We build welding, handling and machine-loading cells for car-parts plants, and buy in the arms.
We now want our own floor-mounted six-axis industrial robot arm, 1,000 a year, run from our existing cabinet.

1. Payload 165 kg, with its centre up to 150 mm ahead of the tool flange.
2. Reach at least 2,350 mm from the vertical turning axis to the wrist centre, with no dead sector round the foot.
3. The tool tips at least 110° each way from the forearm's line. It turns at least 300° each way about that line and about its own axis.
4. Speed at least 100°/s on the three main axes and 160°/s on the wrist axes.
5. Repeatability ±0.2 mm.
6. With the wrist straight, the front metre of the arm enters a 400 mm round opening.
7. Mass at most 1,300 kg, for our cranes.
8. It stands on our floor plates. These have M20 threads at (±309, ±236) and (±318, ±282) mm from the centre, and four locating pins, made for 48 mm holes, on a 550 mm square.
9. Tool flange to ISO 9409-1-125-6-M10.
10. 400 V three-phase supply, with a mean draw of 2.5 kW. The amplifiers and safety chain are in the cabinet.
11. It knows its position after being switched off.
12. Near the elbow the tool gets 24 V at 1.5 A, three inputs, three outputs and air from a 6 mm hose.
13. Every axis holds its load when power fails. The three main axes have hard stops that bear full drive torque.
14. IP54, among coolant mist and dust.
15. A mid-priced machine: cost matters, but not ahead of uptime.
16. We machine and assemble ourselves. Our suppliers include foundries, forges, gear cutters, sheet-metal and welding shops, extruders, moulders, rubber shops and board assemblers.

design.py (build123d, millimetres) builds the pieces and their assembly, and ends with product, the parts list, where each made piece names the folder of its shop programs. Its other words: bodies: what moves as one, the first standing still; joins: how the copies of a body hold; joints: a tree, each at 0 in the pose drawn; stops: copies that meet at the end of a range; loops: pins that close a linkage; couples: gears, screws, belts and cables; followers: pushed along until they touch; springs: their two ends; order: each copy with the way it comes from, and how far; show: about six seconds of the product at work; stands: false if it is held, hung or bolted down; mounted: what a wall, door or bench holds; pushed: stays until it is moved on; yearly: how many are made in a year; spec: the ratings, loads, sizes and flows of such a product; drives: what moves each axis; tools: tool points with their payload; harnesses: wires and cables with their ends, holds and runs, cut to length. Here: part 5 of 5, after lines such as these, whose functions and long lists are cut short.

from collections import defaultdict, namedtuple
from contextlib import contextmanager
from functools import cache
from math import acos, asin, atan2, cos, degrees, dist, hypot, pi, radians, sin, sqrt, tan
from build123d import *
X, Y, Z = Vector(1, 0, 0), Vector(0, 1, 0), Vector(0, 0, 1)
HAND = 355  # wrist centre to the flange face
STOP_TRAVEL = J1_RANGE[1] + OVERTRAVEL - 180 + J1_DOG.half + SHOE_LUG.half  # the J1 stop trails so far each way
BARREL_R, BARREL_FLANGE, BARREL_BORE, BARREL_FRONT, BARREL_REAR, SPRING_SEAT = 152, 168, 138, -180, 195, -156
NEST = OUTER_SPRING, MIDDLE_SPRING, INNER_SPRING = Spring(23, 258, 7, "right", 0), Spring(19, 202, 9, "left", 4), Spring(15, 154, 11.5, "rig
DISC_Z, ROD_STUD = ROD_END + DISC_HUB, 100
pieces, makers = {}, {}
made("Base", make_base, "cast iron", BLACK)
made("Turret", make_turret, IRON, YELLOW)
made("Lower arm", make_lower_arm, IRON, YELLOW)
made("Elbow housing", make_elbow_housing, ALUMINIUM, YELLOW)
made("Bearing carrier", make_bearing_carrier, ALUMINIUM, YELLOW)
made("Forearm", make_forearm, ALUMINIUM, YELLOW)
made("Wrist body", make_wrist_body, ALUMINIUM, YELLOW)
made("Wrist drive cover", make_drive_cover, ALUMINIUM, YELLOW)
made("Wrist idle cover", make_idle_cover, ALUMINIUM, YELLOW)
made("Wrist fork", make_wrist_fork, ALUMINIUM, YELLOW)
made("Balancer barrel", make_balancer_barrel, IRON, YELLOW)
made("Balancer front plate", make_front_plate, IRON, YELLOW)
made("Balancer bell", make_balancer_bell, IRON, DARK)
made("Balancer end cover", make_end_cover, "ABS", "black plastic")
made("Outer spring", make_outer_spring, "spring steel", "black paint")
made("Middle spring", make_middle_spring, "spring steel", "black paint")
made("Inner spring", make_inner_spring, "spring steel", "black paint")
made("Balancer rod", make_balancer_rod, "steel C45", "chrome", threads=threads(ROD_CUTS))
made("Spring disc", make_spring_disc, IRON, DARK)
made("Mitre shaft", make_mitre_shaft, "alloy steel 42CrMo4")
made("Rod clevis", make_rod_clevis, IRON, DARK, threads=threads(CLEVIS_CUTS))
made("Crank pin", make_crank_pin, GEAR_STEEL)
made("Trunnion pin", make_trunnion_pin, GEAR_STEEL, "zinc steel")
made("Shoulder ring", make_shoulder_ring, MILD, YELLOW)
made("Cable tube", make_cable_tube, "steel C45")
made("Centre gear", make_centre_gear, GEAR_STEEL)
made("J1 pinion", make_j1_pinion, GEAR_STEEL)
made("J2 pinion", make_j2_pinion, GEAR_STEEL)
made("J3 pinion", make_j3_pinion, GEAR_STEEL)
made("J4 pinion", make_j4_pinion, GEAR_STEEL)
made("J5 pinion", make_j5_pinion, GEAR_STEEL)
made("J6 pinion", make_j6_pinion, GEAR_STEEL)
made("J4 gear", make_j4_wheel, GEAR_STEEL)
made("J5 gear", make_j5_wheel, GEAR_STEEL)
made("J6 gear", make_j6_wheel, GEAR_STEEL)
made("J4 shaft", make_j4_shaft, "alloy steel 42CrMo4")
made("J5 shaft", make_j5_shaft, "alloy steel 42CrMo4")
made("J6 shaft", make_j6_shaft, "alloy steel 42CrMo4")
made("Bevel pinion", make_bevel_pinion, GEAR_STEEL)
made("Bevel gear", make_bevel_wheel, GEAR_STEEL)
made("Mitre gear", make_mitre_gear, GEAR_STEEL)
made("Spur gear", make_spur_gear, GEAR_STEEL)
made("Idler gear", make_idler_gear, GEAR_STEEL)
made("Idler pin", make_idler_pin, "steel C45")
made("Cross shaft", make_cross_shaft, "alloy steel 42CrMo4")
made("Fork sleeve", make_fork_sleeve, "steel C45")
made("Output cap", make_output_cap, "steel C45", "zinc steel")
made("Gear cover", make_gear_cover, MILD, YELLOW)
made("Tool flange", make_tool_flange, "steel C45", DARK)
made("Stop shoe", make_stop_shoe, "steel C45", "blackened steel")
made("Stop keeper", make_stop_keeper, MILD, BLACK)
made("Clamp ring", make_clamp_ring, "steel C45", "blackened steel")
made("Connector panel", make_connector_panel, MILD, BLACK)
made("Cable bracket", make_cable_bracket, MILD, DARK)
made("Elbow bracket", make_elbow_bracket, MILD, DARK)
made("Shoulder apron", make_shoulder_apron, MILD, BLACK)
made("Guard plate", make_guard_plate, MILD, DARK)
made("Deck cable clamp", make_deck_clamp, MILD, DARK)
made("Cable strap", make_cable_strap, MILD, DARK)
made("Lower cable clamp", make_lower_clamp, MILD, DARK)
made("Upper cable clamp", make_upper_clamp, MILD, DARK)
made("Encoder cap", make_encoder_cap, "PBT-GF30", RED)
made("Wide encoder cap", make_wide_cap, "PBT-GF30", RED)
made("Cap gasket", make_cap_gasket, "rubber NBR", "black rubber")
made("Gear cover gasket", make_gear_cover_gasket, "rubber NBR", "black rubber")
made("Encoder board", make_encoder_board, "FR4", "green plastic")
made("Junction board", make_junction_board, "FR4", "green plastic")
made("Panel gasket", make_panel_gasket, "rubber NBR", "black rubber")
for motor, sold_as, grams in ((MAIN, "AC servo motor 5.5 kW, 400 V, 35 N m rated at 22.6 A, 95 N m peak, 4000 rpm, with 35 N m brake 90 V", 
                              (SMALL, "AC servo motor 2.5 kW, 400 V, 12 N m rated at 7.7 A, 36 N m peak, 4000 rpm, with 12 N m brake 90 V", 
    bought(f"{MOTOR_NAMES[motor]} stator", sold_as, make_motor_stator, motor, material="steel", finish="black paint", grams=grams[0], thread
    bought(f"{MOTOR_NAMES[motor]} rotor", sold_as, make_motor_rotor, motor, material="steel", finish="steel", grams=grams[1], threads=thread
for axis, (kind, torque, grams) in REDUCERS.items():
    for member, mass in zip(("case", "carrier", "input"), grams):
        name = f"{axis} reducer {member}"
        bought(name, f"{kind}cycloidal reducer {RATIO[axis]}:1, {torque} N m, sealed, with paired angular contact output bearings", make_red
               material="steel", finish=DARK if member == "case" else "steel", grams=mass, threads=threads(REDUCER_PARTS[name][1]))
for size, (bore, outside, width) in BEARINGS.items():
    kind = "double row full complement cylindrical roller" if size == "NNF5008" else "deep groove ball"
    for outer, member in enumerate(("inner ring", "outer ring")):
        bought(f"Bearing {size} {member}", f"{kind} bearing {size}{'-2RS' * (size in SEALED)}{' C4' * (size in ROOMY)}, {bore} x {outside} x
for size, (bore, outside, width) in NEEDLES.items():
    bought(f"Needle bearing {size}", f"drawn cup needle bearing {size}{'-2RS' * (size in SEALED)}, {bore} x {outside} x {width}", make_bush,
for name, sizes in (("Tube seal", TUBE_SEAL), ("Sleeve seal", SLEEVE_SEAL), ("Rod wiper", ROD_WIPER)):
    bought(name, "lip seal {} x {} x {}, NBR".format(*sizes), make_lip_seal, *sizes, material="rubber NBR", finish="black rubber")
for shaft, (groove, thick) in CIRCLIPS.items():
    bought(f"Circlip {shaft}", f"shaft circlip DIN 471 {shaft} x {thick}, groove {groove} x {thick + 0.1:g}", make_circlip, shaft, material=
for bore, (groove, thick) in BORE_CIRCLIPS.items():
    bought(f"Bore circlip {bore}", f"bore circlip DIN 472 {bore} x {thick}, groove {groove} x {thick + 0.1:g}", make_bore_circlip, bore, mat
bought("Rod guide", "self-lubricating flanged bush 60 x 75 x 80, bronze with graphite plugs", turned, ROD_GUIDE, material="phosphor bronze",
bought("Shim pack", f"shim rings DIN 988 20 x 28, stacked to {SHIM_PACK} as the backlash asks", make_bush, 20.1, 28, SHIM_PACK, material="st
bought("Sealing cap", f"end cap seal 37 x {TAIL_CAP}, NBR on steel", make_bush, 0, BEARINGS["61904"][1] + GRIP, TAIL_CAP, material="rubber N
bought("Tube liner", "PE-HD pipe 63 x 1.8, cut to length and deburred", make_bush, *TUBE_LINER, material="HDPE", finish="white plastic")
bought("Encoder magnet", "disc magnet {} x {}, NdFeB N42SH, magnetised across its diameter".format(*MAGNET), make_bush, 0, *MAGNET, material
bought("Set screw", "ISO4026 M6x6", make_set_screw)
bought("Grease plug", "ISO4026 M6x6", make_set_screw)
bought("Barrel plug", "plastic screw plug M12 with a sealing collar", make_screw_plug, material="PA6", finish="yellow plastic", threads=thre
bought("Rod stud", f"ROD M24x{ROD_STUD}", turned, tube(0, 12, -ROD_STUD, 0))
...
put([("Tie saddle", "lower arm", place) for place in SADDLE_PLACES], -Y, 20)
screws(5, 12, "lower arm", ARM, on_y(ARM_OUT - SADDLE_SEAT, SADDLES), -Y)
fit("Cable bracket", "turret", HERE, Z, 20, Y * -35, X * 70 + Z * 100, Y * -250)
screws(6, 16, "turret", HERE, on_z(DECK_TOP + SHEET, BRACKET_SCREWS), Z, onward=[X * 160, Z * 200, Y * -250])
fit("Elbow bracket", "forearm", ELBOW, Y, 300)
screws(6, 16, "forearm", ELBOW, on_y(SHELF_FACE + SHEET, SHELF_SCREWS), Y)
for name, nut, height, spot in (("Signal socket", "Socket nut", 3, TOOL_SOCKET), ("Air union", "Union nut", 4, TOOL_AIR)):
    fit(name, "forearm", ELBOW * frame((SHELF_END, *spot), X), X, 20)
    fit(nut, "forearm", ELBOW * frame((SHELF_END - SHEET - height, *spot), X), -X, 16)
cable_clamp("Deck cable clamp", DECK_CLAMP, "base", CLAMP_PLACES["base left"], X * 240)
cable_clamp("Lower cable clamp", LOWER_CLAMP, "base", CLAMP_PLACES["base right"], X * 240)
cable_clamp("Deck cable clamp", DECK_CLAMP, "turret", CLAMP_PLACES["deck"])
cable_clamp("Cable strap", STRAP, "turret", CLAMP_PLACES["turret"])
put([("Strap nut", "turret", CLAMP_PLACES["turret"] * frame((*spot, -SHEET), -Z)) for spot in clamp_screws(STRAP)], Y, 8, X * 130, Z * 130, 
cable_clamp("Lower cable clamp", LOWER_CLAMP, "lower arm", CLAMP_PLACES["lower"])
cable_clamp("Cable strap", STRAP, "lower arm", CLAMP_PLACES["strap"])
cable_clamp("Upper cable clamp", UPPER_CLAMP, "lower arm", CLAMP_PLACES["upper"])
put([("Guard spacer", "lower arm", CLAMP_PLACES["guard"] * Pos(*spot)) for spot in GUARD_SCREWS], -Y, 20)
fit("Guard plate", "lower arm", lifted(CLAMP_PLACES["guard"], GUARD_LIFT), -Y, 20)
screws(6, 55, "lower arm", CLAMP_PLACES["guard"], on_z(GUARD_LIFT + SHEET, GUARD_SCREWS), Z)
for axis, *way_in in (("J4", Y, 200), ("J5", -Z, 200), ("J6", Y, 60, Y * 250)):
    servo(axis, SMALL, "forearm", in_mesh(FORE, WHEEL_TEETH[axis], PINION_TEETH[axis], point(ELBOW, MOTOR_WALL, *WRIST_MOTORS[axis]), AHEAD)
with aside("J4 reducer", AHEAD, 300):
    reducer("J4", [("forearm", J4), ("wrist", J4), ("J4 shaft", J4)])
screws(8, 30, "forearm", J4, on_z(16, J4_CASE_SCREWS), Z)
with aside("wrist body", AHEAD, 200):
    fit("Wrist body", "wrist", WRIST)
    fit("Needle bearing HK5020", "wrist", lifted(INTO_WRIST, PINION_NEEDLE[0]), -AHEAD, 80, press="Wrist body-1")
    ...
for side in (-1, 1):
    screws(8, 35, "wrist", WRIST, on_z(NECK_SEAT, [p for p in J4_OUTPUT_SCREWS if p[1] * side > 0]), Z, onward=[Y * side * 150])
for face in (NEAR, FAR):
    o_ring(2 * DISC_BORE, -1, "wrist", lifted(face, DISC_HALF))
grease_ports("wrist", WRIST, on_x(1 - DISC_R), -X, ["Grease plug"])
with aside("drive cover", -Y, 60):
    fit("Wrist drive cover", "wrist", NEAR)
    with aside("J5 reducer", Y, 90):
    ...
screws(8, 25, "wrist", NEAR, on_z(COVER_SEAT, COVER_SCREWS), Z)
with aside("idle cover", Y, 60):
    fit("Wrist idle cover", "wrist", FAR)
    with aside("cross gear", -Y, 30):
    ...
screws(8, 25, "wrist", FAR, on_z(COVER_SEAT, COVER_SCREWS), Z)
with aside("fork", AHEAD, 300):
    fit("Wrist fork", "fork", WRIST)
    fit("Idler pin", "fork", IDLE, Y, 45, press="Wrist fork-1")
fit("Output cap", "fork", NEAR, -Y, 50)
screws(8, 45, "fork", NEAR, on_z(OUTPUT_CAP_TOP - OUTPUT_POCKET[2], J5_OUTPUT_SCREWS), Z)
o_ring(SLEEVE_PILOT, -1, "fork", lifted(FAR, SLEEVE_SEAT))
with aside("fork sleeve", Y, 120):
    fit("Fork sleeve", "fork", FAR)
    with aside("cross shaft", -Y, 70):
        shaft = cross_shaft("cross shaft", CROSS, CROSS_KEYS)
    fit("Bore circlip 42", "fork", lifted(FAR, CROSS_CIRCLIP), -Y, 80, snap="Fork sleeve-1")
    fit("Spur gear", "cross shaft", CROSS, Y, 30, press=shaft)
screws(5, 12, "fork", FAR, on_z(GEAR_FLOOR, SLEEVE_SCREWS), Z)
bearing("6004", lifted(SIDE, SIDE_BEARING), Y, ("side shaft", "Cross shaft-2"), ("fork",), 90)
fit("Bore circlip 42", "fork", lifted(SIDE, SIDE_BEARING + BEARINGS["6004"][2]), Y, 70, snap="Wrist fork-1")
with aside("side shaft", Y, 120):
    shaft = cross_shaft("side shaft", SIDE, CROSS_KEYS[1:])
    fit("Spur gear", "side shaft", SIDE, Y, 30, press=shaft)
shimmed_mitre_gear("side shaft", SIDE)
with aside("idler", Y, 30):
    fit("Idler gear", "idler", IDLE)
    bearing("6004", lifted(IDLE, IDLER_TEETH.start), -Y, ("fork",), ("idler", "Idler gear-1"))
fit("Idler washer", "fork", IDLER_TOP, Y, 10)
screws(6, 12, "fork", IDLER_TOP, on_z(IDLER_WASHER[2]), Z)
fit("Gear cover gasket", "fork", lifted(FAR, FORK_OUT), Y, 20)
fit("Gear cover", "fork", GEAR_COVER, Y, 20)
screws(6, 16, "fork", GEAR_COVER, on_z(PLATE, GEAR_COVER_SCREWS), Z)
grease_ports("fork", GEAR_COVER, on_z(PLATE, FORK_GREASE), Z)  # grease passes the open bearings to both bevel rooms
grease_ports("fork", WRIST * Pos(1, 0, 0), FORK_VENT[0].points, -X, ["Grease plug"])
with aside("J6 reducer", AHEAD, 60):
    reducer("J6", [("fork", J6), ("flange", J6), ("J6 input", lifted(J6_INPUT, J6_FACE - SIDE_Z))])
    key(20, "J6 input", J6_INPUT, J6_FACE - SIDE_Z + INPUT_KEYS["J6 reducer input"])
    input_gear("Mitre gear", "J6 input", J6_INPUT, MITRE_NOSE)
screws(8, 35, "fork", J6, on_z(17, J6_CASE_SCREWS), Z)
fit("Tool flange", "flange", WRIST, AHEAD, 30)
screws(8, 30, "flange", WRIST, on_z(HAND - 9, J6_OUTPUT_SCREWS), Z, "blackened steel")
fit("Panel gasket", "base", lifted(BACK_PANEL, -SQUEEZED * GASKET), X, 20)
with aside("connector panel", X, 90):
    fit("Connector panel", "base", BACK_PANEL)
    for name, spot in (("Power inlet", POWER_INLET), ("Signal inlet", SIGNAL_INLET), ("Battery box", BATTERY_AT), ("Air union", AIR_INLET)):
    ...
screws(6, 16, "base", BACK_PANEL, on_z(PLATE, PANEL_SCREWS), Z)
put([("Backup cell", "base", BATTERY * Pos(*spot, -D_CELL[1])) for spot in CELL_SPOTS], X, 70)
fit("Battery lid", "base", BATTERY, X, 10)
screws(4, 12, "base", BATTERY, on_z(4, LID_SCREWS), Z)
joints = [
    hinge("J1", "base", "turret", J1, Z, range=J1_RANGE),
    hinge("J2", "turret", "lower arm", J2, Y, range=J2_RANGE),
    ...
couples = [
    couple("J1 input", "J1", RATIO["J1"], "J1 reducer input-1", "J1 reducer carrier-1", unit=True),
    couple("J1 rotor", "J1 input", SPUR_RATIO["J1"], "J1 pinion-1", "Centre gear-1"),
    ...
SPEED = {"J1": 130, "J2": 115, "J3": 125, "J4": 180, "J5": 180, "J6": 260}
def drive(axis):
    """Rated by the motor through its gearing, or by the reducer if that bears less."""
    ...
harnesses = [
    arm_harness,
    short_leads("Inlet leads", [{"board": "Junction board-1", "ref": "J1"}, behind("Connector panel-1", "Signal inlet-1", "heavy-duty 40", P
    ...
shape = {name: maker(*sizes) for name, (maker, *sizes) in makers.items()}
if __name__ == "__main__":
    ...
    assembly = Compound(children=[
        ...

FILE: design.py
        *[place * shape["J5 pinion"] for place in places["J5 pinion"]],  # J5 pinion
        *[place * shape["J6 pinion"] for place in places["J6 pinion"]],  # J6 pinion
        *[place * shape["J4 gear"] for place in places["J4 gear"]],  # J4 gear
        *[place * shape["J5 gear"] for place in places["J5 gear"]],  # J5 gear
        *[place * shape["J6 gear"] for place in places["J6 gear"]],  # J6 gear
        *[place * shape["J4 shaft"] for place in places["J4 shaft"]],  # J4 shaft
        *[place * shape["J5 shaft"] for place in places["J5 shaft"]],  # J5 shaft
        *[place * shape["J6 shaft"] for place in places["J6 shaft"]],  # J6 shaft
        *[place * shape["Bevel pinion"] for place in places["Bevel pinion"]],  # Bevel pinion
        *[place * shape["Bevel gear"] for place in places["Bevel gear"]],  # Bevel gear
        *[place * shape["Mitre gear"] for place in places["Mitre gear"]],  # Mitre gear
        *[place * shape["Spur gear"] for place in places["Spur gear"]],  # Spur gear
        *[place * shape["Idler gear"] for place in places["Idler gear"]],  # Idler gear
        *[place * shape["Idler pin"] for place in places["Idler pin"]],  # Idler pin
        *[place * shape["Cross shaft"] for place in places["Cross shaft"]],  # Cross shaft
        *[place * shape["Fork sleeve"] for place in places["Fork sleeve"]],  # Fork sleeve
        *[place * shape["Output cap"] for place in places["Output cap"]],  # Output cap
        *[place * shape["Gear cover"] for place in places["Gear cover"]],  # Gear cover
        *[place * shape["Tool flange"] for place in places["Tool flange"]],  # Tool flange
        *[place * shape["Stop shoe"] for place in places["Stop shoe"]],  # Stop shoe
        *[place * shape["Stop keeper"] for place in places["Stop keeper"]],  # Stop keeper
        *[place * shape["Clamp ring"] for place in places["Clamp ring"]],  # Clamp ring
        *[place * shape["Connector panel"] for place in places["Connector panel"]],  # Connector panel
        *[place * shape["Cable bracket"] for place in places["Cable bracket"]],  # Cable bracket
        *[place * shape["Elbow bracket"] for place in places["Elbow bracket"]],  # Elbow bracket
        *[place * shape["Shoulder apron"] for place in places["Shoulder apron"]],  # Shoulder apron
        *[place * shape["Guard plate"] for place in places["Guard plate"]],  # Guard plate
        *[place * shape["Deck cable clamp"] for place in places["Deck cable clamp"]],  # Deck cable clamp
        *[place * shape["Cable strap"] for place in places["Cable strap"]],  # Cable strap
        *[place * shape["Lower cable clamp"] for place in places["Lower cable clamp"]],  # Lower cable clamp
        *[place * shape["Upper cable clamp"] for place in places["Upper cable clamp"]],  # Upper cable clamp
        *[place * shape["Encoder cap"] for place in places["Encoder cap"]],  # Encoder cap
        *[place * shape["Wide encoder cap"] for place in places["Wide encoder cap"]],  # Wide encoder cap
        *[place * shape["Cap gasket"] for place in places["Cap gasket"]],  # Cap gasket
        *[place * shape["Gear cover gasket"] for place in places["Gear cover gasket"]],  # Gear cover gasket
        *[place * shape["Encoder board"] for place in places["Encoder board"]],  # Encoder board
        *[place * shape["Junction board"] for place in places["Junction board"]],  # Junction board
        *[place * shape["Panel gasket"] for place in places["Panel gasket"]],  # Panel gasket
        *[place * shape["Main motor stator"] for place in places["Main motor stator"]],  # Main motor stator
        *[place * shape["Main motor rotor"] for place in places["Main motor rotor"]],  # Main motor rotor
        *[place * shape["Wrist motor stator"] for place in places["Wrist motor stator"]],  # Wrist motor stator
        *[place * shape["Wrist motor rotor"] for place in places["Wrist motor rotor"]],  # Wrist motor rotor
        *[place * shape["J1 reducer case"] for place in places["J1 reducer case"]],  # J1 reducer case
        *[place * shape["J1 reducer carrier"] for place in places["J1 reducer carrier"]],  # J1 reducer carrier
        *[place * shape["J1 reducer input"] for place in places["J1 reducer input"]],  # J1 reducer input
        *[place * shape["J2 reducer case"] for place in places["J2 reducer case"]],  # J2 reducer case
        *[place * shape["J2 reducer carrier"] for place in places["J2 reducer carrier"]],  # J2 reducer carrier
        *[place * shape["J2 reducer input"] for place in places["J2 reducer input"]],  # J2 reducer input
        *[place * shape["J3 reducer case"] for place in places["J3 reducer case"]],  # J3 reducer case
        *[place * shape["J3 reducer carrier"] for place in places["J3 reducer carrier"]],  # J3 reducer carrier
        *[place * shape["J3 reducer input"] for place in places["J3 reducer input"]],  # J3 reducer input
        *[place * shape["J4 reducer case"] for place in places["J4 reducer case"]],  # J4 reducer case
        *[place * shape["J4 reducer carrier"] for place in places["J4 reducer carrier"]],  # J4 reducer carrier
        *[place * shape["J4 reducer input"] for place in places["J4 reducer input"]],  # J4 reducer input
        *[place * shape["J5 reducer case"] for place in places["J5 reducer case"]],  # J5 reducer case
        *[place * shape["J5 reducer carrier"] for place in places["J5 reducer carrier"]],  # J5 reducer carrier
        *[place * shape["J5 reducer input"] for place in places["J5 reducer input"]],  # J5 reducer input
        *[place * shape["J6 reducer case"] for place in places["J6 reducer case"]],  # J6 reducer case
        *[place * shape["J6 reducer carrier"] for place in places["J6 reducer carrier"]],  # J6 reducer carrier
        *[place * shape["J6 reducer input"] for place in places["J6 reducer input"]],  # J6 reducer input
        *[place * shape["Bearing 6004 inner ring"] for place in places["Bearing 6004 inner ring"]],  # Bearing 6004 inner ring
        *[place * shape["Bearing 6004 outer ring"] for place in places["Bearing 6004 outer ring"]],  # Bearing 6004 outer ring
        *[place * shape["Bearing 6009 inner ring"] for place in places["Bearing 6009 inner ring"]],  # Bearing 6009 inner ring
        *[place * shape["Bearing 6009 outer ring"] for place in places["Bearing 6009 outer ring"]],  # Bearing 6009 outer ring
        *[place * shape["Bearing 6012 inner ring"] for place in places["Bearing 6012 inner ring"]],  # Bearing 6012 inner ring
        *[place * shape["Bearing 6012 outer ring"] for place in places["Bearing 6012 outer ring"]],  # Bearing 6012 outer ring
        *[place * shape["Bearing 61814 inner ring"] for place in places["Bearing 61814 inner ring"]],  # Bearing 61814 inner ring
        *[place * shape["Bearing 61814 outer ring"] for place in places["Bearing 61814 outer ring"]],  # Bearing 61814 outer ring
        *[place * shape["Bearing 61904 inner ring"] for place in places["Bearing 61904 inner ring"]],  # Bearing 61904 inner ring
        *[place * shape["Bearing 61904 outer ring"] for place in places["Bearing 61904 outer ring"]],  # Bearing 61904 outer ring
        *[place * shape["Bearing 61907 inner ring"] for place in places["Bearing 61907 inner ring"]],  # Bearing 61907 inner ring
        *[place * shape["Bearing 61907 outer ring"] for place in places["Bearing 61907 outer ring"]],  # Bearing 61907 outer ring
        *[place * shape["Bearing 61909 inner ring"] for place in places["Bearing 61909 inner ring"]],  # Bearing 61909 inner ring
        *[place * shape["Bearing 61909 outer ring"] for place in places["Bearing 61909 outer ring"]],  # Bearing 61909 outer ring
        *[place * shape["Bearing 61911 inner ring"] for place in places["Bearing 61911 inner ring"]],  # Bearing 61911 inner ring
        *[place * shape["Bearing 61911 outer ring"] for place in places["Bearing 61911 outer ring"]],  # Bearing 61911 outer ring
        *[place * shape["Bearing NNF5008 inner ring"] for place in places["Bearing NNF5008 inner ring"]],  # Bearing NNF5008 inner ring
        *[place * shape["Bearing NNF5008 outer ring"] for place in places["Bearing NNF5008 outer ring"]],  # Bearing NNF5008 outer ring
        *[place * shape["Needle bearing HK4020"] for place in places["Needle bearing HK4020"]],  # Needle bearing HK4020
        *[place * shape["Needle bearing HK5020"] for place in places["Needle bearing HK5020"]],  # Needle bearing HK5020
        *[place * shape["Needle bearing HK5520"] for place in places["Needle bearing HK5520"]],  # Needle bearing HK5520
        *[place * shape["Tube seal"] for place in places["Tube seal"]],  # Tube seal
        *[place * shape["Sleeve seal"] for place in places["Sleeve seal"]],  # Sleeve seal
        *[place * shape["Rod wiper"] for place in places["Rod wiper"]],  # Rod wiper
        *[place * shape["Circlip 40"] for place in places["Circlip 40"]],  # Circlip 40
        *[place * shape["Circlip 45"] for place in places["Circlip 45"]],  # Circlip 45
        *[place * shape["Bore circlip 37"] for place in places["Bore circlip 37"]],  # Bore circlip 37
        *[place * shape["Bore circlip 42"] for place in places["Bore circlip 42"]],  # Bore circlip 42
        *[place * shape["Rod guide"] for place in places["Rod guide"]],  # Rod guide
        *[place * shape["Shim pack"] for place in places["Shim pack"]],  # Shim pack
        *[place * shape["Sealing cap"] for place in places["Sealing cap"]],  # Sealing cap
        *[place * shape["Tube liner"] for place in places["Tube liner"]],  # Tube liner
        *[place * shape["Encoder magnet"] for place in places["Encoder magnet"]],  # Encoder magnet
        *[place * shape["Set screw"] for place in places["Set screw"]],  # Set screw
        *[place * shape["Grease plug"] for place in places["Grease plug"]],  # Grease plug
        *[place * shape["Barrel plug"] for place in places["Barrel plug"]],  # Barrel plug
        *[place * shape["Rod stud"] for place in places["Rod stud"]],  # Rod stud
        *[place * shape["Rod nut"] for place in places["Rod nut"]],  # Rod nut
        *[place * shape["Earth nut"] for place in places["Earth nut"]],  # Earth nut
        *[place * shape["Strap nut"] for place in places["Strap nut"]],  # Strap nut
        *[place * shape["Board nut"] for place in places["Board nut"]],  # Board nut
        *[place * shape["Board spacer"] for place in places["Board spacer"]],  # Board spacer
        *[place * shape["Guard spacer"] for place in places["Guard spacer"]],  # Guard spacer
        *[place * shape["Cover sleeve"] for place in places["Cover sleeve"]],  # Cover sleeve
        *[place * shape["Cover washer"] for place in places["Cover washer"]],  # Cover washer
        *[place * shape["Idler washer"] for place in places["Idler washer"]],  # Idler washer
        *[place * shape["Shaft end washer"] for place in places["Shaft end washer"]],  # Shaft end washer
        *[place * shape["Stop buffer"] for place in places["Stop buffer"]],  # Stop buffer
        *[place * shape["Grease nipple"] for place in places["Grease nipple"]],  # Grease nipple
        *[place * shape["Tie saddle"] for place in places["Tie saddle"]],  # Tie saddle
        *[place * shape["Edge strip"] for place in places["Edge strip"]],  # Edge strip
        *[place * shape["Signal socket"] for place in places["Signal socket"]],  # Signal socket
        *[place * shape["Socket nut"] for place in places["Socket nut"]],  # Socket nut
        *[place * shape["Air union"] for place in places["Air union"]],  # Air union
        *[place * shape["Union nut"] for place in places["Union nut"]],  # Union nut
        *[place * shape["Power inlet"] for place in places["Power inlet"]],  # Power inlet
        *[place * shape["Signal inlet"] for place in places["Signal inlet"]],  # Signal inlet
        *[place * shape["Battery box"] for place in places["Battery box"]],  # Battery box
        *[place * shape["Battery lid"] for place in places["Battery lid"]],  # Battery lid
        *[place * shape["Backup cell"] for place in places["Backup cell"]],  # Backup cell
        *[place * shape["Cap screw M8x16"] for place in places["Cap screw M8x16"]],  # Cap screw M8x16
        *[place * shape["Black cap screw M8x30"] for place in places["Black cap screw M8x30"]],  # Black cap screw M8x30
        *[place * shape["O-ring 300"] for place in places["O-ring 300"]],  # O-ring 300
        *[place * shape["Cap screw M16x100"] for place in places["Cap screw M16x100"]],  # Cap screw M16x100
        *[place * shape["Black cap screw M6x16"] for place in places["Black cap screw M6x16"]],  # Black cap screw M6x16
        *[place * shape["Cap screw M6x16"] for place in places["Cap screw M6x16"]],  # Cap screw M6x16
        *[place * shape["Cap screw M12x45"] for place in places["Cap screw M12x45"]],  # Cap screw M12x45
        *[place * shape["Cap screw M3x8"] for place in places["Cap screw M3x8"]],  # Cap screw M3x8
        *[place * shape["Cap screw M4x12"] for place in places["Cap screw M4x12"]],  # Cap screw M4x12
        *[place * shape["O-ring 118"] for place in places["O-ring 118"]],  # O-ring 118
        *[place * shape["Key 10x8x28"] for place in places["Key 10x8x28"]],  # Key 10x8x28
        *[place * shape["Cap screw M8x100"] for place in places["Cap screw M8x100"]],  # Cap screw M8x100
        *[place * shape["Cap screw M12x35"] for place in places["Cap screw M12x35"]],  # Cap screw M12x35
        *[place * shape["Cap screw M10x45"] for place in places["Cap screw M10x45"]],  # Cap screw M10x45
        *[place * shape["Cap screw M16x110"] for place in places["Cap screw M16x110"]],  # Cap screw M16x110
        *[place * shape["Cap screw M10x110"] for place in places["Cap screw M10x110"]],  # Cap screw M10x110
        *[place * shape["Cap screw M8x70"] for place in places["Cap screw M8x70"]],  # Cap screw M8x70
        *[place * shape["Black cap screw M16x35"] for place in places["Black cap screw M16x35"]],  # Black cap screw M16x35
        *[place * shape["Cap screw M8x25"] for place in places["Cap screw M8x25"]],  # Cap screw M8x25
        *[place * shape["Black cap screw M6x12"] for place in places["Black cap screw M6x12"]],  # Black cap screw M6x12
        *[place * shape["O-ring 285"] for place in places["O-ring 285"]],  # O-ring 285
        *[place * shape["Black cap screw M10x40"] for place in places["Black cap screw M10x40"]],  # Black cap screw M10x40
        *[place * shape["O-ring 202"] for place in places["O-ring 202"]],  # O-ring 202
        *[place * shape["Key 6x6x20"] for place in places["Key 6x6x20"]],  # Key 6x6x20
        *[place * shape["Cap screw M8x30"] for place in places["Cap screw M8x30"]],  # Cap screw M8x30
        *[place * shape["Cap screw M12x60"] for place in places["Cap screw M12x60"]],  # Cap screw M12x60
        *[place * shape["Cap screw M5x12"] for place in places["Cap screw M5x12"]],  # Cap screw M5x12
        *[place * shape["Cap screw M6x12"] for place in places["Cap screw M6x12"]],  # Cap screw M6x12
        *[place * shape["Cap screw M6x55"] for place in places["Cap screw M6x55"]],  # Cap screw M6x55
        *[place * shape["Key 8x7x20"] for place in places["Key 8x7x20"]],  # Key 8x7x20
        *[place * shape["O-ring 210"] for place in places["O-ring 210"]],  # O-ring 210
        *[place * shape["Shaft spacer 42"] for place in places["Shaft spacer 42"]],  # Shaft spacer 42
        *[place * shape["Shaft spacer 8"] for place in places["Shaft spacer 8"]],  # Shaft spacer 8
        *[place * shape["O-ring 56"] for place in places["O-ring 56"]],  # O-ring 56
        *[place * shape["O-ring 90"] for place in places["O-ring 90"]],  # O-ring 90
        *[place * shape["Cap screw M8x35"] for place in places["Cap screw M8x35"]],  # Cap screw M8x35
        *[place * shape["O-ring 276"] for place in places["O-ring 276"]],  # O-ring 276
        *[place * shape["O-ring 218"] for place in places["O-ring 218"]],  # O-ring 218
        *[place * shape["Cap screw M8x45"] for place in places["Cap screw M8x45"]],  # Cap screw M8x45
        *[place * shape["O-ring 205"] for place in places["O-ring 205"]],  # O-ring 205
        *[place * shape["Cap screw M4x10"] for place in places["Cap screw M4x10"]],  # Cap screw M4x10
        *[place * shape["Cap screw M6x20"] for place in places["Cap screw M6x20"]],  # Cap screw M6x20
        *[place * shape["Cap screw M3x20"] for place in places["Cap screw M3x20"]],  # Cap screw M3x20
    ])

product = {
    "name": "Six-axis industrial robot arm",
    "yearly": 1000,
    "pieces": pieces,
    "bodies": bodies,
    "joins": joins,
    "joints": joints,
    "loops": [{"between": ["rod", "lower arm"], "at": CLEVIS.position, "axis": Y}],
    "couples": couples,
    "followers": [{"joint": "J1 stop", "between": ["Stop shoe-1", "Stop buffer-1", "Stop buffer-2"], "pushed": True}],
    "stops": [{"joint": "J1 stop", "at": side * STOP_TRAVEL, "between": ["Stop shoe-1", "Base-1"]} for side in (-1, 1)],
    "springs": [{"copy": copy, "from": ["balancer", point(BALANCER, 0, 0, SPRING_SEAT + spring.step)], "to": ["rod", point(BALANCER, 0, 0, DISC_Z - spring.step)]}
                for copy, spring in zip(SPRINGS, NEST)],
    "drives": [drive(axis) for axis in SPEED],
    "tools": [{"on": "Tool flange-1", "at": point(WRIST, 0, 0, HAND), "payload_kg": 165}],
    "harnesses": harnesses,
    "order": order,
    "show": [
        {"move": {"J1": -40, "J2": -85, "J3": 50, "J4": 0, "J5": -55, "J6": 0}, "seconds": 1.5},
        {"move": {"J1": -10, "J2": -45, "J3": 55, "J4": 90, "J5": -70, "J6": 90}, "seconds": 1},
        {"move": {"J1": 70, "J2": -75, "J3": 50, "J4": 180, "J5": 65, "J6": 180}, "seconds": 1.7},
        {"move": {"J1": 0, "J2": 0, "J3": 0, "J4": 0, "J5": 0, "J6": 0}, "seconds": 1.8},
    ],
    "stands": False,
    "mounted": ["Base-1"],
    "spec": {"grams": 1090000, "volts": 400, "watts": 2500, "ip": 54, "mates": [["Tool flange-1", "PCD 125"]]},
}
